We need a six-wheeled sumo robot for the catalogue, for school clubs and small labs that want to enter the 3 kg class without designing a chassis first. Reckon on 300 a year. They'll build it on a classroom bench with hand tools and run it indoors. The class allows 200 x 200 mm on the floor and 3 kg all up. Leave at least 1 kg of that for ballast, and whatever carries the ballast should take a 15 N proof load. Keep it under 110 mm high over everything, leads included, so it fits the clubs' storage trays.

It has to take a 45 N shove head-on, and push back with the same if the tyres grip. Running free it should do at least 0.3 m/s. Make it a nominal 12 V machine, good for 0.35 hours of non-stop pushing at 28 W. For a bout the front edge must come within 1 mm of the ring; for practice on ordinary floors it must sit at least 3 mm up. It should see the ring's white border at both front corners.

Clubs already own sensors with three-pin plugs at 2.54 mm pitch, so leave at least 12 ports free for those. Some also have 28-pin plug-in controller modules with rows 15.24 mm apart, and nine-pin serial leads, so please accept both. It must still run without a module. The battery has to come out for charging without disturbing anything else, and both the power switch and the programming connections must stay in reach on the finished robot.

---

## What 45 N asks of the wheels

At 3 kg the robot weighs 29.4 N, so a 45 N push needs a grip coefficient of 45 / 29.4 = 1.53. That calls for soft, wide tyres and for every wheel to be driven. On 54 mm tyres, six motors each need 45 × 0.027 / 6 = 0.20 N m.

I take a bought 12 V gearmotor with a 37 mm, 50:1 spur gearhead: 0.22 N m rated, 0.86 N m at stall, 130 rpm. Free speed is 130 × π × 54 / 60 = 368 mm/s at 12 V, or 340 mm/s at 11.1 V.

The robot steers by skidding. Turning on the spot drags the four end wheels sideways: 4 × 4.9 N × 1.53 × 0.056 m = 1.7 N m. Over a 161 mm track that is about 10 N a side, against 24 N at rated torque.

## Spending 200 mm of width

Half the width is 9 mm of wiring gap, a 44 mm motor, a 3 mm side plate, 5.5 mm of air and a 38 mm tyre. That makes 99.5 mm, so 199 mm overall. The motors lie crosswise in three back-to-back pairs. The axles are 56 mm apart, which leaves 2 mm between tyres.

There is no outer wheel bearing, because it would take its width from the tyre. The gearhead's bronze bush carries the wheel, 22.5 mm from the bush's end to the tyre's middle. With half the robot on one wheel, the 6 mm shaft sees 14.7 × 22.5 / 21.2 = 16 MPa from the weight, and about 44 MPa if the tyre is also dragged sideways at full grip. Bush wear is the real question, and the bush's life has to be worked out before release.

| Choice | Taken | Alternative, and why it loses |
|---|---|---|
| Driven wheels | six | four: 45 × 0.027 / 4 = 0.30 N m each, over the 0.22 rating |
| Motor position | leaned 30° about the axles | upright: 56 − 37 = 19 mm between gearheads, too little for an 18 mm pack with its box |
| Battery | between the motors, door underneath | between the decks: its middle would stand about 71 mm over the floor instead of 28, in the ballast's room |
| Controller | in a notch of the top deck | on the top deck: 84 + 9.5 + 1.6 + 16.5 = 112 mm before any lead |
| Front edge | slides 4 mm | fixed: one height cannot be both under 1 mm and over 3 mm |

## Leaning the motors to make a battery bay

The output shaft sits 7 mm off the gearhead's centre. Leaning the front motors forward and the middle ones back moves each centre 3.5 mm, so the bay opens to 63 − 37 = 26 mm. The rear motors lean forward, leaving 12 mm behind the middle pair.

The pack is 3S, 11.1 V and 1 Ah, 76 x 35 x 18 mm. It stands on edge in a printed box 22.7 mm wide. Two screws free its door in the bottom plate, and a loop of lead lets the pack come out far enough to part its plug.

## A flat-panel chassis with threaded corners

Flat panels meet at 6 x 9 mm aluminium bars tapped from two sides, so nothing is bent. The gearheads overlap the bars' height, and 4 mm notches clear them by 0.6 mm at the lower bars. The bottom plate has ears through the side plates, which put its screws 6 mm from an edge instead of 2.7 mm.

Cap screws press on the polycarbonate at 125 N / 8.9 mm² = 14 MPa. Threads in bars, hubs and gearheads get a locker made for plastics, since the anaerobic kind crazes this sheet.

A 15 N load in the middle of the main deck spans 100 mm between bars. A strip only 80 mm long would see 375 / 120 = 3 MPa. On a front corner, 49 mm outside the bar, 49 mm of sheet less a screw hole sees 15 × 49 / 69 = 11 MPa.

Taped weights drop and a club's drill can reach the pack, so the main deck has four screw holes for ballast. They lie over the gaps between the tyres, 72 mm from the robot's middle, clear of pack and leads. None is in the front corner's section. With the load on a rear corner, the section through a ballast hole sees 15 × 27 / 58 = 7 MPa.

Each side has room for a steel bar of 130 x 36 x 14 mm, which makes 2 × 0.51 = 1.03 kg. The robot then weighs 2.73 kg, and 45 N needs a grip of 1.68. Four 4-40 screws, 7/8 in long, and their lock nuts are to come loose in the kit, but aren't in the model yet. A spanner reaches the nuts through the 5 mm between tyres and deck.

## A nose that rises and drops

The scoop is 198 x 58 mm and stands at 75°. Its lowest edge is 4.2 mm over the floor. Its two bars slide 4 mm down slots in the side plates, which lowers the edge by 3.9 mm, to 0.4 mm.

That lowest edge is the sheet's rear corner. The front corner would still stand 1.1 mm over the ring, so a serious contestant would add a blade, and blades cut fingers. A 1 mm aluminium lip, 198 x 15 mm, therefore lies on the scoop's face and reaches 0.9 mm below that corner, level with the rear one. Its edges are rounded to 0.4 mm. It shares the scoop's two lower screws and the two sensor screws, and adds 1 mm to the length.

With 45 N at mid-width the panel sees 45 × 100 / 4 / 87 = 13 MPa. At either end, level with the bars' middle, the section through the screw holes sees 45 × 49 / 77.4 = 28 MPa. Polycarbonate yields at about 60 MPa.

## Materials and processes at 300 a year

| Pieces | Material | Process | What it asks of the shape |
|---|---|---|---|
| Two decks, bottom plate, door, scoop, side plates | polycarbonate, 3 mm | laser cutting | flat, with holes cut in the outline's pass; edges char, so a sample is to be cut first |
| Lip | aluminium 6061-T6, 1 mm | laser cutting, edges brushed round | flat, with rounded corners |
| Long and scoop bars | aluminium 6061-T6 | sawn, drilled, tapped; long bars notched | stock section, through holes |
| Hubs, 1,800 a year | aluminium 6061-T6 | turned, drilled, tapped | round, alike at both ends |
| Rims, 1,800 a year | PA6 | injection moulding | 0.6° draft, a web between two pockets |
| Tyres, 1,800 a year | foam rubber | moulded, glued on | tapered bore |
| Battery box, sensor holders | PA12 | sintered from powder | open, so powder falls out |
| Three kinds of board | FR4 | etched, soldered | straight outlines |

Only the wheels repeat often enough for moulds. Motors, posts, screws, connectors, pack, fuse and switch are bought.

## Current, leads and a jammed wheel

With 0.1 A free and 1.5 A at stall, a motor at 0.20 N m takes 0.1 + 1.4 × 0.20 / 0.86 = 0.43 A. Six take 2.6 A, and the boards add 0.15 A.

Each side's three motors share one driver channel. If all six stall on a full pack they draw 1.5 × 6 × 12.6 / 12 = 9.5 A, and the 5 A fuse opens. One jammed motor will not blow it. The driver measures each side's current so that firmware can switch that side off.

Supply leads are 0.75 mm² and motor leads 0.5 mm². The motor leads run in the gap between the motors, the supply leads mostly under the main deck, and both rise through slots in it. The sensor leads drop through the front slot and follow the scoop's back to its corners.

The controller has twenty three-pin ports: two command the driver and two read the edge sensors. It has its own microcontroller, a 28-pin module socket and a nine-pin serial socket.

## Building and servicing it

1. Posts, switch and fuse holder go on the main deck.
2. Each side is built up with bars, motors and locked hubs, then screwed under the deck.
3. The bottom plate follows with its battery box, then the wheels. The rims cover the hubs' set screws, so the hubs must be locked first.
4. The scoop goes on with its lip and sensors, then the driver, the controller, the ballast and the top deck.
5. The fuse goes in at the rear, and the pack from below.

A wheel comes off with two screws, without touching its motor.

## Check against the brief

The motors' thermal cut-outs called for below are not yet in the model that follows, and it can't be released without them.

| Target | Verdict |
|---|---|
| 200 x 200 mm | met on unloaded tyres: 199 mm wide, about 190 mm long with the scoop lowered; the width has only 1 mm in hand, so it is to be gauged at 3 kg |
| Under 110 mm high | met: about 98 mm over the leads |
| 3 kg with 1 kg for ballast | met on estimate: a first sum of parts gives 1.66 kg and the wires add some 0.03 kg, so the robot is put at 1.7 kg, leaving 1.3 kg; to be weighed |
| 15 N proof load | met: 11 MPa at the main deck's worst corner, and 7 MPa through a ballast hole, against about 60 at yield |
| Take 45 N | met at mid-width, level with the bars' middle: 13 of about 60 MPa. At either end, 28 MPa about doubles at the holes' edges and comes close to yield, so the scoop needs thicker sheet or bars further out; a blow on a lower corner is to be tested |
| Push 45 N | not shown: 0.20 of 0.22 N m, if all six motors share evenly; grip of 1.53 at 3 kg to be tested |
| 0.3 m/s | met: 340 mm/s at 11.1 V |
| 12 V, 28 W for 0.35 h | met by a new pack: 11.1 / 28 = 0.40 h. At a full 45 N with the boards on, 1.0 / 2.73 = 0.37 h. Aged to 80%, it misses with 0.32 h at 28 W and 0.29 h at a full 45 N, so about 1.2 Ah is needed; to be tested on an aged pack, with the heat in motors and pack |
| Front edge under 1 mm, and over 3 mm | 0.4 and 4.2 mm on unloaded tyres; both are to be tested at 3 kg, as foam tyres sink |
| White border at both corners | sensors fitted; to be tested |
| 12 free ports | met: 16 |
| Module, serial lead, running without a module | hardware met; firmware is still to be written |
| Battery out alone | met: two screws and a plug |
| Switch and programming in reach | switch and controller port met, both clear of the top deck; the driver's port isn't drawn, and its place has to be worked out |
| Hand tools | keys, screwdriver and spanners for the screws, but a soldering iron for tabs, leads and inserts; a trial build is needed |

The trade-offs are mine, but torque, blade and jammed wheel stay open:

- Rated torque has only 8% in hand, and only if the wheels share the load evenly. Each wheel's share has to be worked out, and a stronger gearmotor taken if one passes 0.22 N m.
- Hole play and sinking tyres can use up the 0.4 mm under the lowered scoop, so it should be set on a shim at full weight.
- The lip is blunt, so a serious contestant may still put a blade in its place, and blades cut fingers. The buyer must be asked whether to allow them; if so, they need a guard.
- The sides are open to dust.
- The ballast's screws lie under the top deck, so changing it means taking out that deck's eight screws.
- Protection against one jammed wheel is missed, as it rests on firmware outside this design. A stalled motor can burn a hand or start a fire, so each motor needs a thermal cut-out that stays closed through 0.35 hours of pushing and opens before a stall does harm, even on a low pack; both are to be tested. Its trip temperature, its place on the motor and its wiring have to be worked out.

design.py (build123d, millimetres) builds the pieces and their assembly, and ends with product, the parts list, where each made piece names the folder of its shop programs. Its other words: bodies: what moves as one, the first standing still; joins: how the copies of a body hold; joints: a tree, each at 0 in the pose drawn; couples: gears, screws, belts and cables; rolls: how it runs on the floor; cables: drawn only; order: each copy with the way it comes from, and how far; show: about six seconds of the product at work; along: threaded on before the wire is fixed; carries: the load of its use; yearly: how many are made in a year; spec: the ratings, loads, sizes and flows of such a product; drives: what moves each axis. Part 1 of 2:

FILE: design.py
"""X points to the rear, y to the robot's right, z up; the origin lies on the floor under the middle axle."""
from math import acos, atan2, cos, degrees, dist, pi, radians, sin, tan

from build123d import *


LEFT, RIGHT = -1, 1
SIDES = (LEFT, RIGHT)
BASE = (Align.CENTER, Align.CENTER, Align.MIN)

# Fasteners: plain 4-40 UNC socket screws hold the chassis. Cap heads on the panels take 0.07 N m (125 N, 14 MPa on the polycarbonate),
# button heads and motor screws 0.1 N m (175 N, 12 MPa), wheel screws 0.15 N m and set screws 0.5 N m.
# Threads in bars, hubs and gearheads get a drop of Loctite 425, a locker made for plastics; the anaerobic kind crazes polycarbonate
SCREW_D, SCREW_PITCH, SCREW_TAP_DRILL, SCREW_HOLE, SCREW_LEAD_IN = 2.84, 0.635, 2.25, 3.2, 3.4
SCREW_HEAD_D, SCREW_HEAD_H, SCREW_KEY = 4.65, 2.84, 2.4
BUTTON_HEAD_D, BUTTON_HEAD_H, BUTTON_KEY = 5.4, 1.5, 1.6
PANEL_SCREW_L, POST_SCREW_L, BOARD_SCREW_L, SENSOR_SCREW_L = 7.9, 9.5, 6.35, 12.7
POST_AF, DECK_POST_L, BOARD_POST_L = 6.35, 19, 9.5
NUT_AF, NUT_H = 6.35, 3.6
INSERT_HOLE, INSERT_L = 4, 5.7
M3_D, M3_PITCH, M3_TAP_DRILL, M3_HOLE = 3, 0.5, 2.5, 3.4
MOTOR_SCREW_L, SET_SCREW_L = 6, 8

# Wheels
TYRE_D, TYRE_W, TYRE_EDGE_R = 54, 38, 2
WIDTH = 199  # 1 mm inside the class limit
AXLE_Z, AXLE_PITCH = TYRE_D / 2, 56
AXLES = {"front": -AXLE_PITCH, "middle": 0, "rear": AXLE_PITCH}
RIM_D, RIM_WALL, RIM_DRAFT = 35.2, 1.7, 0.6
RIM_LIP, RIM_LIP_DEPTH = 1.2, 2.5
RIM_WEB, RIM_FILLET = 2.2, 0.8
GLUE = 0.04
HUB_D, HUB_W, HUB_SPIGOT_D, HUB_SPIGOT_L, HUB_PCD, HUB_CHAMFER = 22, 9, 9, 2, 16, 0.4
HUB_L = HUB_W + 2 * HUB_SPIGOT_L
RIM_BORE = HUB_SPIGOT_D + 0.25

# Gearmotor, 37 mm spur gearhead standard: M3 holes on a 31 circle, 12 boss and 6 shaft, 7 off centre
GEARHEAD_D, GEARHEAD_L, GEARHEAD_PCD, OFFSET = 37, 19, 31, 7
BOSS_D, BOSS_L, SHAFT_D, SHAFT_L, SHAFT_FLAT = 12, 5, 6, 20, 0.5
FACE_PLATE, BACK_PLATE, GEARHEAD_WALL, BUSH_D, PIN_D = 4, 2, 1.2, 9, 1.5
CLIP_D, CLIP_TOP = 8, 6
CAN_D, CAN_L, CAN_WALL, CAP_L = 33, 23, 1, 2
ROTOR_D, ROTOR_L, ROTOR_SHAFT_D, COMMUTATOR_D, AIR_GAP = 22, 11, 2, 5, 0.4
TAB_X, TAB_L, TAB_W, TAB_T = 11, 4, 2.8, 0.5
PLAY = 0.04
MOTOR_L = GEARHEAD_L + CAN_L + CAP_L
ROTOR_Z = -GEARHEAD_L - 9.5
# Each motor leans about its axle, forward (-1) or back (1), which opens a bay for the battery behind the front pair
MOTOR_LEAN, LEANS = 30, {"front": -1, "middle": 1, "rear": -1}
MOTOR_XS = {axle: x + LEANS[axle] * OFFSET * sin(radians(MOTOR_LEAN)) for axle, x in AXLES.items()}
MOTOR_Z = AXLE_Z + OFFSET * cos(radians(MOTOR_LEAN))
MOTOR_SCREW_ANGLES = (90, 210, 330)
# Module, pinion teeth and wheel teeth of the three stages, 4 x 3.75 x 3.33 = 50:1
STAGES = ((0.3, 12, 48), (0.3, 12, 45), (0.4, 12, 40))
PRESSURE_ANGLE, PINION_SHIFT, BACKLASH = 20, 0.3, 0.06
RATED_NM, STALL_NM, WHEEL_RPM = 0.22, 0.86, 130

# Chassis
SHEET, BAR_W, BAR_H = 3, 6, 9
BAR_Y, CHASSIS_X = 50, -3
BAR_INSET = 6  # from a bar's seat to its side holes, which keeps those two diameters from the side plate's edge
LONG_BAR_L = 160
LONG_BAR_DECK_HOLES, LONG_BAR_SIDE_HOLES = (-71.5, 0, 71.5), (-76, -28, 28, 76)
LONG_BAR_NOTCHES, BAR_NOTCH_L, BAR_NOTCH_DEPTH = [x - CHASSIS_X for x in MOTOR_XS.values()], 24, 4  # room for the gearheads
SIDE_Y = BAR_Y + BAR_W / 2
SIDE_REAR, SIDE_STEP_X = 78, -84
BOTTOM_Z, DECK_Z = 6, 59
BOTTOM_TOP, DECK_TOP = BOTTOM_Z + SHEET, DECK_Z + SHEET
BOTTOM_L, BOTTOM_W = 164, 2 * SIDE_Y - 0.6
EAR_L, EAR_PLAY = 12, 0.3  # at each of its screws the bottom plate has an ear in a notch of the side plate
PANEL_HALF_W, CORNER_R, EDGE_R = 99, 6, 1
DECK_FRONT, DECK_REAR, DECK_CUT_X, DECK_CUT_Y = -86, 79, 54, 55
CABLE_SLOT_AT, CABLE_SLOT_L, CABLE_SLOT_W = (-27, 3), 36, 13
FEED_SLOT_X, FEED_SLOT_Y, FEED_SLOT_L, FEED_SLOT_W = 55, 41, 11, 7
TOP_Z = DECK_TOP + DECK_POST_L
TOP_FRONT, TOP_FRONT_Y, TOP_CORNER_X, TOP_CUT_X, TOP_REAR = -71.5, 52, -64, 24, 50
NOTCH_X, NOTCH_HALF_W, NOTCH_R = -6.5, 38.5, 3
DECK_POSTS = [(x, side * y) for x, y in ((-57, 94.5), (19, 94.5), (-66.5, 44), (45.5, 44)) for side in SIDES]
BALLAST_HOLES = [(a * AXLE_PITCH / 2, b * 72) for a in SIDES for b in SIDES]  # over the gaps between the tyres, which leave room for nuts

# Scoop; heights run up its face from the lower edge
SCOOP_FOOT, SCOOP_SLOPE, SCOOP_H = (-104.5, 0, 5), 75, 58
SCOOP_BAR_AT, SCOOP_BAR_L, SCOOP_BAR_FACE_HOLES, SCOOP_BAR_SIDE_HOLES = 22, 36, (-13, 13), (-7.5, 7.5)
SCOOP_DROP = 4  # for a contest the scoop bars slide down slots in the side plates, until the edge is 0.4 over the ring
LIP_T, LIP_H, LIP_DROP, LIP_EDGE_R = 1, 15, 0.9, 0.4  # the lip reaches below the scoop's front corner, level with its rear one
SENSOR_Y, SENSOR_AT = 83.5, 9
TRIM_SLOT_ASIDE, TRIM_SLOT_UP, TRIM_SLOT_L, TRIM_SLOT_W = -6.5, 13, 11, 4  # from each sensor's screw to the slot over its trimmer
SCOOP = Plane(SCOOP_FOOT, x_dir=(0, -1, 0), z_dir=(-sin(radians(SCOOP_SLOPE)), 0, cos(radians(SCOOP_SLOPE))))

# Boards; the places of their parts are measured from each board's origin
PCB, PITCH, WIRE_PAD_PITCH = 1.6, 2.54, 3.6
CONTROLLER_X, CONTROLLER_L, CONTROLLER_W, CONTROLLER_HOLES = 38.5, 58, 76, (51, 69)
CONTROLLER_Z = DECK_TOP + BOARD_POST_L
CONTROLLER_POSTS = [(CONTROLLER_X + a * CONTROLLER_HOLES[0] / 2, b * CONTROLLER_HOLES[1] / 2) for a in SIDES for b in SIDES]
BANK_X, BANK_PITCH, BANK_PORTS = -21, 11.5, 4
BANKS = [(BANK_X, k * BANK_PITCH) for k in (2, 1, -1, -2, 0)]  # in the order of their ports, P0 to P19
PORTS = [(x, y + ((BANK_PORTS - 1) / 2 - k) * PITCH) for x, y in BANKS for k in range(BANK_PORTS)]
USED_PORTS = {"right drive": 2, "left drive": 3, "right edge": 13, "left edge": 14}
RAIL_HEADERS = {bank: (x + 6.7, y) for bank, (x, y) in enumerate(BANKS) if abs(y) <= BANK_PITCH}  # a shunt on each feeds one of the middle banks
SERVICE_HEADER_AT, SERVICE_PINS, SHUNT_H = (9, 13), 5, 6
HEADER_BASE, HEADER_PIN, HEADER_PIN_L, PLUG_L, CONTACT_D, GRIP = 2.5, 0.64, 6, 14, 1.6, 0.04
SOCKET_AT, SOCKET_ROWS, SOCKET_PINS, SOCKET_H = (-1, -18.5), 6 * PITCH, 14, 4
SERIAL_AT, SERIAL_W, SERIAL_H, SERIAL_SCREWS, SERIAL_LUGS = (CONTROLLER_L / 2, -14.5), 30.8, 12.5, 25, 4.94
BUZZER_AT, BUZZER_D, BUZZER_H = (-6, 13), 12, 9.5
SUPPLY_TERMINAL_AT, SUPPLY_TERMINAL_PITCH, SUPPLY_TERMINAL_D, SUPPLY_TERMINAL_H = (10, 29), 5, 7.6, 10
DRIVER_X, DRIVER_L, DRIVER_W, DRIVER_HOLES, DRIVER_HOLE_D = -61.5, 45, 41, ((-19, -17), (-19, 17)), 2.7
PAD_T, PAD_L, PAD_W, PAD_XS = 3, 9, 38, (-7.5, 18)  # foam tape under the driver's logic and under its terminals; the bridges' copper lies bare between
DRIVER_Z = DECK_TOP + PAD_T
MOTOR_TERMINAL_AT, MOTOR_TERMINAL_WAYS, MOTOR_TERMINAL_PITCH, MOTOR_TERMINAL_D, MOTOR_TERMINAL_H = (18, 6.5), 6, 3.5, 7, 7.5
# The terminal block is three two-way plugs on one header, each coded by a key so far from its middle
TERMINAL_BASE, TERMINAL_PIN_D, TERMINAL_PIN_L, TERMINAL_KEY, MOTOR_KEY_Y, SUPPLY_KEY_Y = 1.2, 1, 4, 1, -1.5, 1.5
MOTOR_PLUG_YS = [side * 2 * MOTOR_TERMINAL_PITCH for side in SIDES]
WIRE_ENTRY_Z = 3
DRIVER_INPUTS = {"right drive": (-17, 12), "left drive": (-17, 8)}
SENSOR_W, SENSOR_BELOW, SENSOR_ABOVE, SENSOR_CORNER, SENSOR_PADS_AT = 20, 6.5, 29, 4, (0, 26.5)
EYE_X, EYE_Y, TRIMMER_AT = 3.2, -SENSOR_BELOW + 2.2, (TRIM_SLOT_ASIDE, TRIM_SLOT_UP + 2)
HOLDER_T, HOLDER_CHEEK, HOLDER_PLAY, HOLDER_SEAT_UP, HOLDER_UP = 3, 1.4, 0.3, 3.5, 11.5
EYE_HOOD, PEG_D, PEG_L = (5, 3.8, 2), TRIM_SLOT_W - 0.4, 2.5
PEG_AT = (TRIM_SLOT_ASIDE, TRIM_SLOT_UP - (TRIM_SLOT_L - TRIM_SLOT_W) / 2 + 0.2)

# Supply. The pack stands on edge in a box, behind a door in the bottom plate; their places are measured from the bay's middle
BAY_X = (MOTOR_XS["front"] + MOTOR_XS["middle"]) / 2
BATTERY_Y, BATTERY_SIZE, BATTERY_R, BATTERY_PLAY = -5.25, (18, 76, 35), 1.5, 0.75
BATTERY_PAD_SIZE, BATTERY_PAD_SQUEEZE = (12, 50, 2), 0.5
BATTERY_RISE = BATTERY_PAD_SIZE[2] - BATTERY_PAD_SQUEEZE
BATTERY_TOP, BATTERY_END = BOTTOM_TOP + BATTERY_RISE + BATTERY_SIZE[2], BATTERY_Y + BATTERY_SIZE[1] / 2
BOX_W, BOX_L, BOX_H, BOX_WALL = BATTERY_SIZE[0] + 2 * BATTERY_PLAY, 88, BATTERY_RISE + BATTERY_SIZE[2], 1.6  # inside
BOX_FLANGE_W, BOX_FLANGE_T, BOX_RIB, BOX_LIP, BOX_LIP_L, BOX_LIP_YS, BOX_MOUTH = 29, 2, 2.2, 4, 8, (-36, 0), 0.8
BOX_BOSS_D, BOX_BOSS_H, BOX_BOSS_X, BOX_BOSS_YS = 8, 7, 17.5, (-24, 20)
DOOR_SCREWS = [(side * BOX_BOSS_X, y) for side, y in zip(SIDES, BOX_BOSS_YS)]
BOX_SCREWS = [(-x, y) for x, y in DOOR_SCREWS]
DOOR_W, DOOR_L, DOOR_R, DOOR_PLAY = 23.5, 90.5, 1.5, 0.3
TAPE_T, PLUG_TAPE_SIZE, SMALL_TAPE_SIZE = 1, (14, 26), (7, 18)
BATTERY_PLUG_Y, BATTERY_PLUG_SIZE = 19, (10, 22, 5.2)
BALANCE_PLUG_Z, BALANCE_PLUG_SIZE, BALANCE_PITCH = 21, (12.3, 4, 7.5), 2.5
FUSE_AT, FUSE_HOLDER_SIZE, FUSE_LUG, FUSE_LUG_T, FUSE_SIZE, FUSE_BLADES = (48, 0), (17, 14, 8), 8, 2, (8.8, 10.9, 3.8), (7.5, 2.8, 0.8)
SWITCH_AT, SWITCH_HOLE, SWITCH_FACE, SWITCH_DEPTH, SWITCH_TABS = (72, 20), (6.8, 19.3), (9.6, 21), 13, 7
RECEPTACLE_SIZE, SWITCH_TAB_SIZE = (3, 5.5, 7), (0.5, 2.8, 4)


def on_scoop(height, depth):
    """x and z of the point so far up the scoop and so far behind its front face."""
    point = SCOOP.from_local_coords((0, height, -depth))
    return point.X, point.Z


def scoop_height(z, depth):
    """How far up the scoop the level z lies, at that depth behind its front face."""
    return (z - on_scoop(0, depth)[1]) / sin(radians(SCOOP_SLOPE))


def mirrored(half):
    """A whole outline from its right half."""
    return [(x, -y) for x, y in reversed(half)] + half


def corners_at(sketch, points):
    return [v for v in sketch.vertices() if any(dist((v.X, v.Y), p) < 0.01 for p in points)]


# ---------------------------------------------------------------- laser-cut panels

def make_main_deck():
    front = [(DECK_FRONT, PANEL_HALF_W)]
    rear = [(DECK_REAR, DECK_CUT_Y), (DECK_CUT_X, PANEL_HALF_W)]
    with BuildPart() as deck:
        with BuildSketch() as plan:
            Polygon(*mirrored(rear + front), align=None)
            fillet(corners_at(plan, mirrored(rear)), CORNER_R)
            fillet(corners_at(plan, mirrored(front)), EDGE_R)
            with Locations(*DECK_POSTS, *CONTROLLER_POSTS, *BALLAST_HOLES, FUSE_AT, *[(CHASSIS_X + x, side * BAR_Y) for x in LONG_BAR_DECK_HOLES for side in SIDES]):
                Circle(SCREW_HOLE / 2, mode=Mode.SUBTRACT)
            with Locations(CABLE_SLOT_AT):
                SlotOverall(CABLE_SLOT_L, CABLE_SLOT_W, rotation=90, mode=Mode.SUBTRACT)
            with Locations((FEED_SLOT_X, FEED_SLOT_Y)):
                SlotOverall(FEED_SLOT_L, FEED_SLOT_W, mode=Mode.SUBTRACT)
            with Locations(SWITCH_AT):
                RectangleRounded(*SWITCH_HOLE, 0.3, mode=Mode.SUBTRACT)
        extrude(amount=SHEET)
    return deck.part


def make_top_deck():
    notch = [(NOTCH_X, NOTCH_HALF_W), (TOP_REAR, NOTCH_HALF_W)]
    wing = [(TOP_REAR, DECK_CUT_Y), (TOP_CUT_X, PANEL_HALF_W), (TOP_CORNER_X, PANEL_HALF_W), (TOP_FRONT, TOP_FRONT_Y)]
    with BuildPart() as deck:
        with BuildSketch() as plan:
            Polygon(*mirrored(notch + wing), align=None)
            fillet(corners_at(plan, mirrored(wing)), CORNER_R)
            fillet(corners_at(plan, mirrored(notch)), NOTCH_R)
            with Locations(*DECK_POSTS):
                Circle(SCREW_HOLE / 2, mode=Mode.SUBTRACT)
        extrude(amount=SHEET)
    return deck.part


def make_scoop():
    with BuildPart() as scoop:
        with BuildSketch():
            RectangleRounded(2 * PANEL_HALF_W, SCOOP_H, EDGE_R, align=(Align.CENTER, Align.MIN))
            with Locations(*[(side * BAR_Y, SCOOP_BAR_AT + up) for side in SIDES for up in SCOOP_BAR_FACE_HOLES]):
                Circle(SCREW_HOLE / 2, mode=Mode.SUBTRACT)
            with Locations(*[(side * SENSOR_Y, SENSOR_AT) for side in SIDES]):
                Circle(SCREW_HOLE / 2, mode=Mode.SUBTRACT)
                with Locations((TRIM_SLOT_ASIDE, TRIM_SLOT_UP)):
                    SlotOverall(TRIM_SLOT_L, TRIM_SLOT_W, rotation=90, mode=Mode.SUBTRACT)
        extrude(amount=SHEET)
    return scoop.part


def make_lip():
    """A blunt strip on the scoop's face, held by the scoop's lower screws and the sensors' screws."""
    with BuildPart() as lip:
        with BuildSketch():
            with Locations((0, -LIP_DROP)):
                RectangleRounded(2 * PANEL_HALF_W, LIP_H, EDGE_R, align=(Align.CENTER, Align.MIN))
        extrude(amount=LIP_T)
        rims = lip.edges().group_by(Axis.Z)
        fillet(rims[0] + rims[-1], LIP_EDGE_R)
        with Locations(*[(side * y, up) for side in SIDES for y, up in ((BAR_Y, SCOOP_BAR_AT + SCOOP_BAR_FACE_HOLES[0]), (SENSOR_Y, SENSOR_AT))]):
            Hole(SCREW_HOLE / 2)
    return lip.part


LONG_BAR_SCREWS = [(CHASSIS_X + x, z) for z in (DECK_Z - BAR_INSET, BOTTOM_TOP + BAR_INSET) for x in LONG_BAR_SIDE_HOLES]
SIDE_SCREWS = LONG_BAR_SCREWS + [on_scoop(SCOOP_BAR_AT + up, SHEET + BAR_INSET) for up in SCOOP_BAR_SIDE_HOLES]
MOTOR_SCREWS = [(x + GEARHEAD_PCD / 2 * cos(radians(a)), MOTOR_Z + GEARHEAD_PCD / 2 * sin(radians(a))) for x in MOTOR_XS.values() for a in MOTOR_SCREW_ANGLES]


def make_side_plate():
    """Its sketch has the robot's x and z. The step above the scoop bar lets the edge sensor's lead out."""
    clear = SHEET + 0.2  # the scoop seats on its bars
    nose, step = on_scoop(scoop_height(BOTTOM_Z, clear), clear), on_scoop(SCOOP_BAR_AT + SCOOP_BAR_L / 2 + 2, clear)
    top = DECK_Z - 0.2  # the deck seats on the long bars
    with BuildPart() as plate:
        with BuildSketch() as side:
            Polygon(nose, (SIDE_REAR, BOTTOM_Z), (SIDE_REAR, top), (SIDE_STEP_X, top), (SIDE_STEP_X, step[1]), step, align=None)
            with Locations(*[(CHASSIS_X + x, BOTTOM_Z) for x in LONG_BAR_DECK_HOLES]):
                Rectangle(EAR_L + EAR_PLAY, 2 * (SHEET + EDGE_R), mode=Mode.SUBTRACT)
            fillet(side.vertices(), EDGE_R)
            with Locations(*LONG_BAR_SCREWS):
                Circle(SCREW_HOLE / 2, mode=Mode.SUBTRACT)
            with Locations(*[on_scoop(SCOOP_BAR_AT + up - SCOOP_DROP / 2, SHEET + BAR_INSET) for up in SCOOP_BAR_SIDE_HOLES]):
                SlotCenterToCenter(SCOOP_DROP, SCREW_HOLE, rotation=SCOOP_SLOPE, mode=Mode.SUBTRACT)
            with Locations(*MOTOR_SCREWS):
                Circle(M3_HOLE / 2, mode=Mode.SUBTRACT)
            with Locations(*[(x, AXLE_Z) for x in AXLES.values()]):
                Circle(BOSS_D / 2 + 0.15, mode=Mode.SUBTRACT)
        extrude(amount=SHEET)
    return plate.part


def door_outline(play):
    """The battery door with its two ears; with play, its opening."""
    with BuildSketch() as outline:
        Rectangle(DOOR_W + 2 * play, DOOR_L + 2 * play)
        with Locations(*DOOR_SCREWS):
            Rectangle(EAR_L + 2 * play, EAR_L + 2 * play)
        fillet(outline.vertices(), DOOR_R)
    return outline.sketch


def make_bottom_plate():
    opening = door_outline(DOOR_PLAY)
    with BuildPart() as plate:
        with BuildSketch() as plan:
            RectangleRounded(BOTTOM_L, BOTTOM_W, EDGE_R)
            with Locations(*[(x, 0) for x in LONG_BAR_DECK_HOLES]):
                RectangleRounded(EAR_L, 2 * (SIDE_Y + SHEET), EDGE_R)
            fillet(corners_at(plan, [(x + way * EAR_L / 2, side * BOTTOM_W / 2) for x in LONG_BAR_DECK_HOLES for way in SIDES for side in SIDES]), EAR_PLAY)
            with Locations(*[(x, side * BAR_Y) for x in LONG_BAR_DECK_HOLES for side in SIDES]):
                Circle(SCREW_HOLE / 2, mode=Mode.SUBTRACT)
            with Locations((BAY_X - CHASSIS_X, 0)):
                add(opening, mode=Mode.SUBTRACT)
                with Locations(*BOX_SCREWS):
                    Circle(SCREW_HOLE / 2, mode=Mode.SUBTRACT)
        extrude(amount=SHEET)
    return plate.part


def make_battery_door():
    outline = door_outline(0)
    with BuildPart() as door:
        with BuildSketch():
            add(outline)
            with Locations(*DOOR_SCREWS):
                Circle(SCREW_HOLE / 2, mode=Mode.SUBTRACT)
        extrude(amount=SHEET)
    return door.part


# ---------------------------------------------------------------- aluminium bars

BAR_SIDE_HOLE_Z = BAR_H / 2 - BAR_INSET


def tapped_bar(length, upright_holes, side_holes, notches=()):
    """A bar along x whose seat faces +z, tapped 4-40 through along z and along y. Each mouth that a screw can enter has a lead-in."""
    mouths = [Pos(x, 0, BAR_H / 2) for x in upright_holes]
    mouths += [Plane((x, side * BAR_W / 2, BAR_SIDE_HOLE_Z), z_dir=(0, side, 0)).location for x in side_holes for side in SIDES]
    with BuildPart() as bar:
        Box(length, BAR_W, BAR_H)
        for x in notches:
            with Locations((x, 0, -BAR_H / 2)):
                Box(BAR_NOTCH_L, BAR_W, BAR_NOTCH_DEPTH, align=BASE, mode=Mode.SUBTRACT)
        with Locations(*mouths):
            CounterSinkHole(SCREW_D / 2, SCREW_LEAD_IN / 2, depth=BAR_H, counter_sink_angle=90)
    return bar.part


def make_long_bar():
    return tapped_bar(LONG_BAR_L, LONG_BAR_DECK_HOLES, LONG_BAR_SIDE_HOLES, LONG_BAR_NOTCHES)


def make_scoop_bar():
    return tapped_bar(SCOOP_BAR_L, SCOOP_BAR_FACE_HOLES, SCOOP_BAR_SIDE_HOLES)


# ---------------------------------------------------------------- printed pieces

def make_battery_box():
    """A sleeve that keeps the pack off the gearheads. Lips hold the pack down, and two ribs part it from the pocket for its leads."""
    outside = (BOX_W + 2 * BOX_WALL, BOX_L + 2 * BOX_WALL)
    with BuildPart() as box:
        with BuildSketch():
            RectangleRounded(*outside, BOX_WALL)
        extrude(amount=BOX_H + BOX_WALL)
        with BuildSketch():
            RectangleRounded(BOX_FLANGE_W, outside[1], BOX_WALL)
        extrude(amount=BOX_FLANGE_T)
        with BuildSketch():
            with Locations(*[(0, y) for y in BOX_BOSS_YS]):
                SlotCenterToCenter(2 * BOX_BOSS_X, BOX_BOSS_D)
        extrude(amount=BOX_BOSS_H)
        with BuildSketch():
            Rectangle(BOX_W, BOX_L)
            with Locations((0, BATTERY_END + BATTERY_PLAY)), GridLocations(BOX_W - BOX_RIB, 0, 2, 1):
                Rectangle(BOX_RIB, BOX_WALL, align=(Align.CENTER, Align.MIN), mode=Mode.SUBTRACT)
        extrude(amount=BOX_H + BOX_WALL, mode=Mode.SUBTRACT)
        with BuildSketch():
            Rectangle(BOX_W + 2 * BOX_MOUTH, BOX_L)
        extrude(amount=BOX_MOUTH, taper=45, mode=Mode.SUBTRACT)
        with Locations(*[(0, y, BOX_H) for y in BOX_LIP_YS]), GridLocations(BOX_W - BOX_LIP, 0, 2, 1):
            Box(BOX_LIP, BOX_LIP_L, BOX_WALL, align=BASE)
        with Locations(*DOOR_SCREWS, *BOX_SCREWS):
            Hole(INSERT_HOLE / 2)
    return box.part


def make_sensor_holder():
    """Between the scoop and an edge sensor, whose board lies under z = 0. Its cheeks take the board's edges and its peg stands in the scoop's slot,
    so the sensor cannot turn on its screw; two hoods guard the eyes and part them."""
    inner, outer = SENSOR_W / 2 + HOLDER_PLAY, SENSOR_W / 2 + HOLDER_PLAY + HOLDER_CHEEK
    with BuildPart() as holder:
        with BuildSketch(Plane.XY.offset(-PCB)) as outline:
            with Locations((0, -SENSOR_BELOW)):
                Rectangle(2 * outer, SENSOR_BELOW + HOLDER_UP, align=(Align.CENTER, Align.MIN))
            chamfer(outline.vertices().group_by(Axis.Y)[0], SENSOR_CORNER)
            with Locations((PEG_AT[0] + TRIM_SLOT_W / 2, HOLDER_SEAT_UP)):  # the opening over the board's parts
                Rectangle(SENSOR_W / 2 - 1 - PEG_AT[0] - TRIM_SLOT_W / 2, HOLDER_UP, align=Align.MIN, mode=Mode.SUBTRACT)
            Circle(SCREW_HOLE / 2, mode=Mode.SUBTRACT)
        extrude(amount=PCB + HOLDER_T)
        with Locations((0, 0, -PCB)):
            Box(2 * inner, 2 * SENSOR_ABOVE, PCB, align=BASE, mode=Mode.SUBTRACT)
        with Locations((0, -SENSOR_BELOW)), GridLocations(2 * EYE_X, 0, 2, 1):
            Box(*EYE_HOOD, align=(Align.CENTER, Align.MIN, Align.MIN), mode=Mode.SUBTRACT)
        with Locations((*PEG_AT, HOLDER_T)):
            Cylinder(PEG_D / 2, PEG_L, align=BASE)
        chamfer(holder.edges().group_by(Axis.Z)[-1], 0.5)
    return holder.part


# ---------------------------------------------------------------- wheel; z points outward along the axle

HUB_Z = CLIP_TOP  # from the gearhead's face
WHEEL_Z = WIDTH / 2 - TYRE_W - SIDE_Y
WEB_Z = HUB_Z + HUB_SPIGOT_L + HUB_W - WHEEL_Z  # from the rim's inner end
HUB_SCREWS = [(side * HUB_PCD / 2, 0) for side in SIDES]


def rim_radius(z):
    return RIM_D / 2 - (TYRE_W - z) * tan(radians(RIM_DRAFT))


def make_hub():
    """Alike at both ends. The bore takes a 6 mm motor shaft, and the set screw bears on its flat."""
    with BuildPart() as hub:
        Cylinder(HUB_SPIGOT_D / 2, HUB_L, align=BASE)
        with Locations((0, 0, HUB_SPIGOT_L)):
            Cylinder(HUB_D / 2, HUB_W, align=BASE)
        Hole(SHAFT_D / 2)
        rims = hub.edges().filter_by(GeomType.CIRCLE)
        chamfer(rims.group_by(Axis.Z)[0] + rims.group_by(Axis.Z)[-1] + rims.group_by(SortBy.RADIUS)[-1], HUB_CHAMFER)
        with Locations(*HUB_SCREWS):
            Hole(SCREW_D / 2)
        with BuildSketch(Plane.XZ):
            with Locations((0, HUB_L / 2)):
                Circle(M3_D / 2)
        extrude(amount=-HUB_D / 2, mode=Mode.SUBTRACT)
    return hub.part


def rim_profile():
    """Radius and height of the rim's corners: the outside, the deep dish, the web and the shallow pocket round the hub."""
    slope = tan(radians(RIM_DRAFT))
    lip_z, web_top = TYRE_W - RIM_LIP_DEPTH, WEB_Z + RIM_WEB
    pocket_r = rim_radius(WEB_Z) - RIM_WALL
    return [(rim_radius(0), 0), (RIM_D / 2, TYRE_W), (RIM_D / 2 - RIM_LIP, TYRE_W), (rim_radius(lip_z) - RIM_LIP, lip_z),
            (rim_radius(lip_z) - RIM_WALL, lip_z), (rim_radius(web_top) - RIM_WALL, web_top), (RIM_BORE / 2, web_top),
            (RIM_BORE / 2, WEB_Z), (pocket_r, WEB_Z), (pocket_r + WEB_Z * slope, 0)]


def make_rim():
    profile = rim_profile()
    with BuildPart() as rim:
        with BuildSketch(Plane.XZ) as section:
            Polygon(*profile, align=None)
            fillet(corners_at(section, (profile[5], profile[8])), RIM_FILLET)
            fillet(corners_at(section, (profile[3],)), RIM_FILLET / 2)
        revolve(axis=Axis.Z)
        with Locations(*HUB_SCREWS):
            Hole(SCREW_HOLE / 2)
    return rim.part


def make_tyre():
    with BuildPart() as tyre:
        with BuildSketch(Plane.XZ) as section:
            Polygon((rim_radius(0) + GLUE, 0), (TYRE_D / 2, 0), (TYRE_D / 2, TYRE_W), (RIM_D / 2 + GLUE, TYRE_W), align=None)
            fillet(section.vertices().group_by(Axis.X)[-1], TYRE_EDGE_R)
        revolve(axis=Axis.Z)
    return tyre.part


# ---------------------------------------------------------------- gearmotor, bought whole; its face is z = 0, the motor's axis is z

def third_corner(a, b, from_a, from_b):
    """The point at these distances from a and b, left of the line from a to b."""
    span = dist(a, b)
    angle = atan2(b[1] - a[1], b[0] - a[0]) + acos((from_a ** 2 + span ** 2 - from_b ** 2) / (2 * from_a * span))
    return a[0] + from_a * cos(angle), a[1] + from_a * sin(angle)


CENTRES = [module * (pinion + wheel) / 2 for module, pinion, wheel in STAGES]
ROTOR_AT, OUTPUT_AT = (0, 0), (0, -OFFSET)
SECOND_AT = third_corner(ROTOR_AT, OUTPUT_AT, 8.5, CENTRES[2])
FIRST_AT = third_corner(ROTOR_AT, SECOND_AT, CENTRES[0], CENTRES[1])
GEAR_AXES = (ROTOR_AT, FIRST_AT, SECOND_AT, OUTPUT_AT)
GEAR_FLOOR = -GEARHEAD_L + BACK_PLATE
WHEEL_LEVELS = ((-16.6, -14), (-13.3, -10.3), (-9.4, -FACE_PLATE - 0.2))  # where each stage's wheel lies


def gear_turns():
    """How far the rotor, the two clusters and the output are turned so that their teeth mesh."""
    turns = [0]
    for (_, pinion, wheel), driver, driven in reversed(list(zip(STAGES, GEAR_AXES, GEAR_AXES[1:]))):
        line = degrees(atan2(driver[1] - driven[1], driver[0] - driven[0]))
        turns.insert(0, (line + 180 - (180 - (line - turns[0]) * wheel) / pinion) % (360 / pinion))
    return turns


def gear_outline(module, teeth, shift):
    """Involute teeth, the first on +x."""
    pressure, pitch_r = radians(PRESSURE_ANGLE), module * teeth / 2
    base_r, root_r, tip_r = pitch_r * cos(pressure), pitch_r + module * (shift - 1.25), pitch_r + module * (shift + 1)
    half_tooth = (module * (pi / 2 + 2 * shift * tan(pressure)) - BACKLASH / 2) / (2 * pitch_r) + tan(pressure) - pressure

    def flank(r, tooth, side):
        roll = acos(min(base_r / r, 1))
        angle = 2 * pi * tooth / teeth + side * (half_tooth - tan(roll) + roll)
        return r * cos(angle), r * sin(angle)

    radii = (root_r, (max(base_r, root_r) + tip_r) / 2, tip_r)
    edges = []
    for k in range(teeth):
        edges += [Edge.make_three_point_arc(*(flank(r, k, -1) for r in radii)), Edge.make_line(flank(tip_r, k, -1), flank(tip_r, k, 1)),
                  Edge.make_three_point_arc(*(flank(r, k, 1) for r in radii[::-1])), Edge.make_line(flank(root_r, k, 1), flank(root_r, k + 1, -1))]
    return Face(Wire(edges))


def pinion_outline(stage, z):
    return Pos(0, 0, z) * gear_outline(STAGES[stage][0], STAGES[stage][1], PINION_SHIFT)


def wheel_outline(stage):
    return Pos(0, 0, WHEEL_LEVELS[stage][0]) * gear_outline(STAGES[stage][0], STAGES[stage][2], -PINION_SHIFT)


def wheel_width(stage):
    return WHEEL_LEVELS[stage][1] - WHEEL_LEVELS[stage][0]


GEARHEAD_HOLES = [(GEARHEAD_PCD / 2 * cos(radians(a)), GEARHEAD_PCD / 2 * sin(radians(a))) for a in range(0, 360, 60)]


def make_gearhead_plate():
    with BuildPart() as plate:
        with BuildSketch():
            Circle(GEARHEAD_D / 2)
            with Locations(*GEARHEAD_HOLES):
                Circle(M3_D / 2, mode=Mode.SUBTRACT)
        extrude(amount=-FACE_PLATE)
        with Locations(OUTPUT_AT):
            Cylinder(BOSS_D / 2, BOSS_L, align=BASE)
            chamfer(plate.edges().group_by(Axis.Z)[-1], 0.4)
            Hole(BUSH_D / 2)
    return plate.part


def make_gearhead_housing():
    with BuildPart() as housing:
        with Locations((0, 0, -GEARHEAD_L)):
            Cylinder(GEARHEAD_D / 2, GEARHEAD_L - FACE_PLATE, align=BASE)
        with Locations((0, 0, GEAR_FLOOR)):
            Cylinder(GEARHEAD_D / 2 - GEARHEAD_WALL, GEARHEAD_L, align=BASE, mode=Mode.SUBTRACT)
            with Locations(FIRST_AT, SECOND_AT):
                Cylinder(PIN_D / 2, -FACE_PLATE - GEAR_FLOOR, align=BASE)
            with Locations(SECOND_AT):
                Cylinder(1, WHEEL_LEVELS[1][0] - GEAR_FLOOR - 0.1, align=BASE)
        Hole(3)
    return housing.part


def make_output_bush():
    with BuildPart() as bush:
        with Locations((0, 0, -FACE_PLATE)):
            Cylinder(BUSH_D / 2, FACE_PLATE + BOSS_L, align=BASE)
        Hole((SHAFT_D + PLAY) / 2)
    return bush.part


def make_output_shaft():
    """With its gear and its retaining clip."""
    with BuildPart() as shaft:
        extrude(wheel_outline(2), amount=wheel_width(2))
        with Locations((0, 0, WHEEL_LEVELS[2][1])):
            Cylinder(SHAFT_D / 2 - 0.01, SHAFT_L - WHEEL_LEVELS[2][1], align=BASE)
        chamfer(shaft.edges().group_by(Axis.Z)[-1], 0.4)
        with Locations((0, 0, BOSS_L + 0.1)):
            Cylinder(CLIP_D / 2, CLIP_TOP - BOSS_L - 0.1, align=BASE)
        with Locations((0, SHAFT_D / 2 - SHAFT_FLAT, CLIP_TOP + 1)):
            Box(SHAFT_D, SHAFT_D, SHAFT_L, align=(Align.CENTER, Align.MIN, Align.MIN), mode=Mode.SUBTRACT)
    return shaft.part


def make_first_cluster_gear():
    with BuildPart() as gear:
        extrude(wheel_outline(0), amount=wheel_width(0))
        extrude(pinion_outline(1, WHEEL_LEVELS[0][1]), amount=WHEEL_LEVELS[1][1] - WHEEL_LEVELS[0][1] + 0.3)
        with Locations((0, 0, GEAR_FLOOR + 0.1)):
            Cylinder(1.4, -FACE_PLATE - GEAR_FLOOR - 0.2, align=BASE)
        Hole((PIN_D + PLAY) / 2)
    return gear.part


def make_second_cluster_gear():
    with BuildPart() as gear:
        extrude(wheel_outline(1), amount=wheel_width(1))
        extrude(pinion_outline(2, WHEEL_LEVELS[1][1]), amount=-FACE_PLATE - 0.1 - WHEEL_LEVELS[1][1])
        Hole((PIN_D + PLAY) / 2)
    return gear.part


def make_motor_can():
    with BuildPart() as can:
        with Locations((0, 0, -GEARHEAD_L - CAN_L)):
            Cylinder(CAN_D / 2, CAN_L, align=BASE)
            fillet(can.edges().group_by(Axis.Z)[-1], CAN_WALL)
            Cylinder(CAN_D / 2 - CAN_WALL, CAN_L - CAN_WALL, align=BASE, mode=Mode.SUBTRACT)
        with Locations((0, 0, -GEARHEAD_L)):
            Cylinder(3, BACK_PLATE - 0.2, align=BASE)  # front sleeve bearing
        Hole((ROTOR_SHAFT_D + PLAY) / 2)
    return can.part


def make_motor_magnet():
    inner, outer = ROTOR_D / 2 + AIR_GAP, CAN_D / 2 - CAN_WALL
    with BuildPart() as magnet:
        with BuildSketch(Plane.XZ):
            with Locations(((inner + outer) / 2, ROTOR_Z)):
                Rectangle(outer - inner, ROTOR_L + 3)
        revolve(axis=Axis.Z, revolution_arc=130)
    return magnet.part


def make_motor_rotor():
    """Three wound poles, the commutator and the pinion on one shaft."""
    with BuildPart() as rotor:
        with BuildSketch(Plane.XY.offset(ROTOR_Z)):
            Circle(ROTOR_D / 2)
            with PolarLocations(ROTOR_D / 2, 3):
                Rectangle(ROTOR_D / 2, 2, mode=Mode.SUBTRACT)
        extrude(amount=ROTOR_L / 2, both=True)
        with Locations((0, 0, ROTOR_Z)):
            with PolarLocations(5.5, 3, start_angle=60):
                Box(6, 8, ROTOR_L + 4)
        with Locations((0, 0, -GEARHEAD_L - CAN_L + 0.1)):
            Cylinder(COMMUTATOR_D / 2, CAN_L - CAN_WALL - 0.2, align=BASE)
        with Locations((0, 0, -MOTOR_L - 1)):
            Cylinder(ROTOR_SHAFT_D / 2, MOTOR_L + 1 + GEAR_FLOOR, align=BASE)
        extrude(pinion_outline(0, GEAR_FLOOR), amount=WHEEL_LEVELS[0][1] - GEAR_FLOOR + 0.2)
    return rotor.part


def make_motor_end_cap():
    with BuildPart() as cap:
        with Locations((0, 0, -MOTOR_L)):
            Cylinder(CAN_D / 2, CAP_L, align=BASE)
            Cylinder(4, 2.4)  # rear sleeve bearing
            with GridLocations(2 * TAB_X, 0, 2, 1):
                Box(TAB_T, TAB_W, 3 * CAP_L, mode=Mode.SUBTRACT)
        Hole((ROTOR_SHAFT_D + PLAY) / 2)
    return cap.part


def make_motor_brush():
    """A solder tab, a spring arm and the brush on the commutator."""
    inside = -MOTOR_L + CAP_L
    with BuildPart() as brush:
        with Locations((TAB_X, 0, -MOTOR_L - TAB_L)):
            Box(TAB_T, TAB_W, TAB_L + CAP_L + 1, align=BASE)
        with Locations((COMMUTATOR_D / 2 + PLAY, 0, inside + 1)):
            Box(TAB_X + TAB_T / 2 - COMMUTATOR_D / 2 - PLAY, TAB_W, TAB_T, align=(Align.MIN, Align.CENTER, Align.MIN))
            Box(3, TAB_W, 3, align=(Align.MIN, Align.CENTER, Align.MIN))
    return brush.part


def make_motor_capacitor():
    with BuildPart() as capacitor:
        Cylinder(2.5, 2)
        fillet(capacitor.edges().filter_by(GeomType.CIRCLE), 0.7)
        Cylinder(0.3, 2 * TAB_X - TAB_T, rotation=(0, 90, 0))
    return capacitor.part


# ---------------------------------------------------------------- bare boards

def make_controller_board():
    with BuildPart() as board:
        with BuildSketch():
            Rectangle(CONTROLLER_L, CONTROLLER_W)
            with GridLocations(*CONTROLLER_HOLES, 2, 2):
                Circle(SCREW_HOLE / 2, mode=Mode.SUBTRACT)
            with Locations((SERIAL_AT[0] - SERIAL_LUGS, SERIAL_AT[1])), GridLocations(0, SERIAL_SCREWS, 1, 2):
                Circle(SCREW_HOLE / 2, mode=Mode.SUBTRACT)
        extrude(amount=PCB)
    return board.part


def make_driver_board():
    with BuildPart() as board:
        with BuildSketch():
            Rectangle(DRIVER_L, DRIVER_W)
            with Locations(*DRIVER_HOLES):
                Circle(DRIVER_HOLE_D / 2, mode=Mode.SUBTRACT)
        extrude(amount=PCB)
    return board.part


def make_edge_sensor_board():
    with BuildPart() as board:
        with BuildSketch() as outline:
            with Locations((0, -SENSOR_BELOW)):
                Rectangle(SENSOR_W, SENSOR_BELOW + SENSOR_ABOVE, align=(Align.CENTER, Align.MIN))
            chamfer(outline.vertices().group_by(Axis.Y)[0], SENSOR_CORNER)
            Circle(SCREW_HOLE / 2, mode=Mode.SUBTRACT)
        extrude(amount=PCB)
    return board.part


# ---------------------------------------------------------------- bought parts on the boards; z = 0 is the board's top

# Their solder tails go through the board's plated holes and are not drawn


def make_header_strip(rows, columns):
    """2.54 mm pin header."""
    with BuildPart() as strip:
        with BuildSketch():
            RectangleRounded(rows * PITCH, columns * PITCH, 0.4)
            with GridLocations(PITCH, PITCH, rows, columns):
                Rectangle(HEADER_PIN - GRIP, HEADER_PIN - GRIP, mode=Mode.SUBTRACT)
        extrude(amount=HEADER_BASE)
    return strip.part


def make_header_pins(rows, columns):
    with BuildPart() as pins:
        with GridLocations(PITCH, PITCH, rows, columns):
            Box(HEADER_PIN, HEADER_PIN, HEADER_BASE + HEADER_PIN_L, align=BASE)
    return pins.part


def make_lead_plug():
    """Three-way servo plug for a 2.54 mm header."""
    with BuildPart() as plug:
        Box(3 * PITCH, PITCH - 0.1, PLUG_L, align=BASE)
        with GridLocations(PITCH, 0, 3, 1):
            Box(HEADER_PIN - GRIP, HEADER_PIN - GRIP, HEADER_PIN_L + 1, align=BASE, mode=Mode.SUBTRACT)
            with Locations((0, 0, PLUG_L - 1)):
                Box(1.7, 1.7, 1, align=BASE, mode=Mode.SUBTRACT)
    return plug.part


def make_shunt():
    """Jumper shunt for a 2.54 mm header."""
    with BuildPart() as shunt:
        Box(2 * PITCH - 0.1, PITCH - 0.1, SHUNT_H, align=BASE)
        with GridLocations(PITCH, 0, 2, 1):
            Box(HEADER_PIN - GRIP, HEADER_PIN - GRIP, SHUNT_H, align=BASE, mode=Mode.SUBTRACT)
    return shunt.part


def make_chip_socket():
    """DIP-28, rows 15.24 apart."""
    with BuildPart() as socket:
        with BuildSketch():
            Rectangle(SOCKET_ROWS + PITCH, SOCKET_PINS * PITCH)
            Rectangle(SOCKET_ROWS - 1.5 * PITCH, (SOCKET_PINS - 2) * PITCH, mode=Mode.SUBTRACT)
            with GridLocations(SOCKET_ROWS, PITCH, 2, SOCKET_PINS):
                Circle((CONTACT_D - GRIP) / 2, mode=Mode.SUBTRACT)
        extrude(amount=SOCKET_H - 0.4)
    return socket.part


def make_socket_contacts():
    with BuildPart() as contacts:
        with GridLocations(SOCKET_ROWS, PITCH, 2, SOCKET_PINS):
            Cylinder(CONTACT_D / 2, SOCKET_H, align=BASE)
            with Locations((0, 0, 1)):
                Cylinder(0.3, SOCKET_H, align=BASE, mode=Mode.SUBTRACT)
    return contacts.part


def d_shape(inset):
    """The DE-9 outline, on the socket's face."""
    with BuildSketch(Plane.YZ) as face:
        with Locations((0, SERIAL_H / 2)):
            Trapezoid(17.2 - 2 * inset, 7.9 - 2 * inset, 80, rotation=180)
        fillet(face.vertices(), 2.4 - inset)
    return face.sketch


def make_serial_socket():
    """DE-9, right-angle; its face is x = 0."""
    behind = (Align.MAX, Align.CENTER, Align.MIN)
    with BuildPart() as socket:
        Box(2.5, SERIAL_W, SERIAL_H, align=behind)
        Box(10.5, SERIAL_W, 2.5, align=behind)
        Box(12, 17, 10.8, align=behind)
        extrude(d_shape(0.4), amount=6.4)
        with BuildSketch(Plane.YZ.offset(6.4)):
            for count, up in ((5, 1.42), (4, -1.42)):
                with Locations((0, SERIAL_H / 2 + up)), GridLocations(2.77, 0, count, 1):
                    Circle(0.55)
        extrude(amount=-5, mode=Mode.SUBTRACT)
    return socket.part


def make_serial_shell():
    """The DE-9's steel shell with its two jack screws."""
    with BuildPart() as shell:
        with BuildSketch(Plane.YZ):
            with Locations((0, SERIAL_H / 2)):
                RectangleRounded(SERIAL_W, SERIAL_H, 1)
        extrude(amount=0.4)
        extrude(d_shape(0), amount=6.2)
        extrude(d_shape(0.4), amount=6.4, mode=Mode.SUBTRACT)
        with BuildSketch(Plane.YZ):
            with Locations((0, SERIAL_H / 2)), GridLocations(SERIAL_SCREWS, 0, 2, 1):
                RegularPolygon(2.4, 6, major_radius=False)
                Circle(1.1, mode=Mode.SUBTRACT)
        extrude(amount=5.2)
    return shell.part


def make_serial_bracket():
    """The DE-9's earthing angle and its two rivets."""
    with BuildPart() as bracket:
        with Locations((-2.5, 0, 2.5)):
            Box(6.5, 5, 0.5, align=(Align.MAX, Align.CENTER, Align.MIN))
            Box(0.5, 5, 7, align=(Align.MAX, Align.CENTER, Align.MIN))
            with Locations((-3.8, 0, 0)):
                Cylinder(1.8, 1.3, align=BASE)
            with Locations((0, 0, SERIAL_H / 2 - 2)):
                Cylinder(1.8, 1.5, rotation=(0, -90, 0), align=BASE)
    return bracket.part


def make_buzzer():
    with BuildPart() as buzzer:
        Cylinder(BUZZER_D / 2, BUZZER_H, align=BASE)
        fillet(buzzer.edges().group_by(Axis.Z)[-1], 0.4)
        with Locations((0, 0, BUZZER_H)):
            Hole(1, depth=2)
    return buzzer.part


def make_terminal(ways, pitch, depth, height):
    """Screw terminal along y; the wires enter from +x."""
    with BuildPart() as block:
        with BuildSketch(Plane.XZ):
            Polygon((-depth / 2, 0), (depth / 2, 0), (depth / 2, 0.65 * height), (0.3 * depth, height), (-0.3 * depth, height), (-depth / 2, 0.75 * height), align=None)
        extrude(amount=ways * pitch / 2, both=True)
        with Locations((0, 0, height)), GridLocations(0, pitch, 1, ways):
            Hole(0.36 * pitch, depth=1.5)
            Box(0.7 * pitch, 0.5, 4, mode=Mode.SUBTRACT)
        with Locations((depth / 2, 0, WIRE_ENTRY_Z)), GridLocations(0, pitch, 1, ways):
            Box(4, 0.7 * pitch, 2.8, mode=Mode.SUBTRACT)
    return block.part


def make_terminal_header():
    with BuildPart() as header:
        Box(MOTOR_TERMINAL_D, MOTOR_TERMINAL_WAYS * MOTOR_TERMINAL_PITCH, TERMINAL_BASE, align=BASE)
        with GridLocations(0, MOTOR_TERMINAL_PITCH, 1, MOTOR_TERMINAL_WAYS):
            Cylinder(TERMINAL_PIN_D / 2, TERMINAL_BASE + TERMINAL_PIN_L, align=BASE)
        with Locations(*[((TERMINAL_KEY - MOTOR_TERMINAL_D) / 2, y, TERMINAL_BASE) for y in (SUPPLY_KEY_Y, *[y + MOTOR_KEY_Y for y in MOTOR_PLUG_YS])]):
            Box(TERMINAL_KEY, TERMINAL_KEY, TERMINAL_PIN_L, align=BASE)
    return header.part


def make_terminal_plug(key_y):
    block = make_terminal(2, MOTOR_TERMINAL_PITCH, MOTOR_TERMINAL_D, MOTOR_TERMINAL_H)
    with BuildPart() as plug:
        add(block)
        with GridLocations(0, MOTOR_TERMINAL_PITCH, 1, 2):
            Cylinder((TERMINAL_PIN_D - GRIP) / 2, TERMINAL_PIN_L + 0.3, align=BASE, mode=Mode.SUBTRACT)
        with Locations(((TERMINAL_KEY - MOTOR_TERMINAL_D) / 2, key_y)):
            Box(TERMINAL_KEY + 0.4, TERMINAL_KEY + 0.4, TERMINAL_PIN_L + 0.3, align=BASE, mode=Mode.SUBTRACT)
    return plug.part


# ---------------------------------------------------------------- other bought parts

def make_battery():
    with BuildPart() as pack:
        Box(*BATTERY_SIZE, align=BASE)
        fillet(pack.edges().filter_by(Axis.Y), BATTERY_R)
    return pack.part


def make_battery_plug():
    """An XT30 pair, mated; the chamfered side is its key. It comes out with the pack, on a loop of lead, and is parted in the hand."""
    with BuildPart() as plug:
        Box(*BATTERY_PLUG_SIZE, align=BASE)
        chamfer(plug.edges().filter_by(Axis.Y).group_by(Axis.X)[0], 1.3)
        with Locations((0, 0, BATTERY_PLUG_SIZE[2])):
            Box(BATTERY_PLUG_SIZE[0], 0.4, 0.8, mode=Mode.SUBTRACT)
    return plug.part


def make_balance_plug():
    """JST XH, four ways: the pack's cell taps, for the charger."""
    with BuildPart() as plug:
        Box(*BALANCE_PLUG_SIZE)
        with GridLocations(BALANCE_PITCH, 0, 4, 1):
            Box(1, 1, BALANCE_PLUG_SIZE[2], align=(Align.CENTER, Align.CENTER, Align.MAX), mode=Mode.SUBTRACT)
    return plug.part


FUSE_PLACE = Pos(FUSE_LUG / 2 + FUSE_HOLDER_SIZE[0], 0, -FUSE_HOLDER_SIZE[2] / 2)  # its mouth, from its screw


def make_fuse_holder():
    """For a mini blade fuse (ISO 8820-3 type F), which pulls out at the open rear. It hangs under z = 0 by its lug."""
    with BuildPart() as holder:
        with Locations((0, 0, -FUSE_LUG_T)):
            Box(FUSE_LUG, FUSE_LUG, FUSE_LUG_T, align=BASE)
        Hole(SCREW_HOLE / 2)
        with Locations(FUSE_PLACE):
            Box(*FUSE_HOLDER_SIZE, align=(Align.MAX, Align.CENTER, Align.CENTER))
            with GridLocations(0, FUSE_SIZE[1] - FUSE_BLADES[1], 1, 2):
                Box(FUSE_BLADES[0] + 0.5, FUSE_BLADES[1] - GRIP, FUSE_BLADES[2] - GRIP, align=(Align.MAX, Align.CENTER, Align.CENTER), mode=Mode.SUBTRACT)
    return holder.part


def make_fuse():
    with BuildPart() as fuse:
        Box(*FUSE_SIZE, align=(Align.MIN, Align.CENTER, Align.CENTER))
        with GridLocations(0, FUSE_SIZE[1] - FUSE_BLADES[1], 1, 2):
            Box(*FUSE_BLADES, align=(Align.MAX, Align.CENTER, Align.CENTER))
    return fuse.part


def make_receptacle():
    """Insulated flag receptacle for a 2.8 mm tab; it hangs under z = 0."""
    below = (Align.CENTER, Align.CENTER, Align.MAX)
    with BuildPart() as receptacle:
        Box(*RECEPTACLE_SIZE, align=below)
        fillet(receptacle.edges().filter_by(Axis.Y).group_by(Axis.Z)[0], 1.2)
        Box(SWITCH_TAB_SIZE[0] - GRIP, SWITCH_TAB_SIZE[1] - GRIP, SWITCH_TAB_SIZE[2] + 0.2, align=below, mode=Mode.SUBTRACT)
    return receptacle.part


def make_tape(length, width, thickness):
    with BuildPart() as tape:
        Box(length, width, thickness, align=BASE)
    return tape.part


def make_main_switch():
    """Snap-in rocker; the panel's face is z = 0."""
    width, length = SWITCH_HOLE[0] - 0.3, SWITCH_HOLE[1] - 0.3
    with BuildPart() as switch:
        Box(*SWITCH_FACE, 1.5, align=BASE)
        with Locations((0, 0, -SWITCH_DEPTH)):
            Box(width, length, SWITCH_DEPTH, align=BASE)
            with GridLocations(0, SWITCH_TABS, 1, 2):
                Box(*SWITCH_TAB_SIZE, align=(Align.CENTER, Align.CENTER, Align.MAX))
        with BuildSketch(Plane.YZ):
            Polygon((-8, 1.5), (8, 1.5), (8, 4.2), (0, 2.4), (-8, 2), align=None)
            Polygon((-length / 2 - 0.9, -SHEET - 0.05), (-length / 2, -SHEET - 5), (length / 2, -SHEET - 5), (length / 2 + 0.9, -SHEET - 0.05), align=None)
        extrude(amount=2.5, both=True)
    return switch.part


def make_socket_screw(length):
    """4-40 UNC socket head cap screw, ASME B18.3."""
    with BuildPart() as screw:
        Cylinder(SCREW_HEAD_D / 2, SCREW_HEAD_H, align=BASE)
        with Locations((0, 0, -length)):
            Cylinder(SCREW_D / 2, length, align=BASE)
        ends = screw.edges().group_by(Axis.Z)
        chamfer(ends[0] + ends[-1], 0.3)
        with BuildSketch(Plane.XY.offset(SCREW_HEAD_H)):
            RegularPolygon(SCREW_KEY / 2, 6, major_radius=False)
        extrude(amount=-1.6, mode=Mode.SUBTRACT)
    return screw.part

def make_button_screw():
    """4-40 UNC socket button head screw, ASME B18.3."""
    with BuildPart() as screw:
        Cylinder(BUTTON_HEAD_D / 2, BUTTON_HEAD_H, align=BASE)
        fillet(screw.edges().group_by(Axis.Z)[-1], BUTTON_HEAD_H - 0.2)
        with Locations((0, 0, -PANEL_SCREW_L)):
            Cylinder(SCREW_D / 2, PANEL_SCREW_L, align=BASE)
        chamfer(screw.edges().group_by(Axis.Z)[0], 0.3)
        with BuildSketch(Plane.XY.offset(BUTTON_HEAD_H)):
            RegularPolygon(BUTTON_KEY / 2, 6, major_radius=False)
        extrude(amount=-1.4, mode=Mode.SUBTRACT)
    return screw.part


def make_hexagon(across_flats, length):
    """Posts and nuts, tapped 4-40 through."""
    with BuildPart() as hexagon:
        with BuildSketch():
            RegularPolygon(across_flats / 2, 6, major_radius=False)
            Circle(SCREW_D / 2, mode=Mode.SUBTRACT)
        extrude(amount=length)
    return hexagon.part


def make_insert():
    """Heat-set insert, tapped 4-40; its knurl melts into the wall and is not drawn"""
    with BuildPart() as insert:
        Cylinder((INSERT_HOLE + GRIP) / 2, INSERT_L, align=BASE)
        Hole(SCREW_D / 2)
    return insert.part


def make_motor_screw():
    """ISO 7045 M3."""
    with BuildPart() as screw:
        Cylinder(2.8, 2.4, align=BASE)
        fillet(screw.edges().group_by(Axis.Z)[-1], 1.3)
        with Locations((0, 0, -MOTOR_SCREW_L)):
            Cylinder(M3_D / 2, MOTOR_SCREW_L, align=BASE)
        chamfer(screw.edges().group_by(Axis.Z)[0], 0.35)
        with Locations((0, 0, 2.4)):
            Box(3, 0.7, 2.6, mode=Mode.SUBTRACT)
            Box(0.7, 3, 2.6, mode=Mode.SUBTRACT)
    return screw.part


def make_set_screw():
    """ISO 4026 M3."""
    with BuildPart() as screw:
        with Locations((0, 0, -SET_SCREW_L)):
            Cylinder(M3_D / 2, SET_SCREW_L, align=BASE)
        chamfer(screw.edges().group_by(Axis.Z)[0], 0.35)
        with BuildSketch():
            RegularPolygon(0.75, 6, major_radius=False)
        extrude(amount=-1.6, mode=Mode.SUBTRACT)
    return screw.part


# ---------------------------------------------------------------- places

def facing_out(side, x, y, z):
    """A place on that side of the robot: its z points outward and its y up."""
    return Plane((x, side * y, z), x_dir=(-side, 0, 0), z_dir=(0, side, 0)).location


def flipped(x, y, z):
    return Pos(x, y, z) * Rot(180, 0, 0)


DRIVES = [(f"{axle} {'left' if side == LEFT else 'right'}", side, axle) for side in SIDES for axle in AXLES]
MOTORS = [facing_out(side, MOTOR_XS[axle], SIDE_Y, MOTOR_Z) * Rot(0, 0, side * LEANS[axle] * MOTOR_LEAN) for _, side, axle in DRIVES]
SHAFTS = [motor * Pos(*OUTPUT_AT) for motor in MOTORS]
SENSORS = [SCOOP.location * Pos(-side * SENSOR_Y, SENSOR_AT) for side in SIDES]
SENSOR_DEPTH = SHEET + HOLDER_T
ON_CONTROLLER = Pos(CONTROLLER_X, 0, CONTROLLER_Z + PCB)
ON_DRIVER = Pos(DRIVER_X, 0, DRIVER_Z + PCB)
ON_HEADER = ON_DRIVER * Pos(*MOTOR_TERMINAL_AT, TERMINAL_BASE)
BAR_SCREWS = [(CHASSIS_X + x, side * BAR_Y) for side in SIDES for x in LONG_BAR_DECK_HOLES]
SHUNTS = [Pos(x, y - PITCH / 2) * Rot(0, 0, 90) for x, y in RAIL_HEADERS.values()] + [Pos(*SERVICE_HEADER_AT) * Pos(0, (SERVICE_PINS - 1) / 2 * PITCH)]
RECEPTACLES = [Pos(SWITCH_AT[0], SWITCH_AT[1] + side * SWITCH_TABS / 2, DECK_TOP - SWITCH_DEPTH) for side in SIDES]

if __name__ == "__main__":
    side_plate, long_bar, scoop_bar = make_side_plate(), make_long_bar(), make_scoop_bar()
    hub, rim, tyre, sensor_board = make_hub(), make_rim(), make_tyre(), make_edge_sensor_board()
    gearhead_plate, gearhead_housing, bush, shaft = make_gearhead_plate(), make_gearhead_housing(), make_output_bush(), make_output_shaft()
    first_cluster, second_cluster, rotor = make_first_cluster_gear(), make_second_cluster_gear(), make_motor_rotor()
    can, magnet, end_cap, brush, capacitor = make_motor_can(), make_motor_magnet(), make_motor_end_cap(), make_motor_brush(), make_motor_capacitor()
    panel_screw, post_screw, board_screw, sensor_screw = (make_socket_screw(length) for length in (PANEL_SCREW_L, POST_SCREW_L, BOARD_SCREW_L, SENSOR_SCREW_L))
    deck_post, board_post, nut = make_hexagon(POST_AF, DECK_POST_L), make_hexagon(POST_AF, BOARD_POST_L), make_hexagon(NUT_AF, NUT_H)
    button_screw, motor_screw, set_screw, insert = make_button_screw(), make_motor_screw(), make_set_screw(), make_insert()
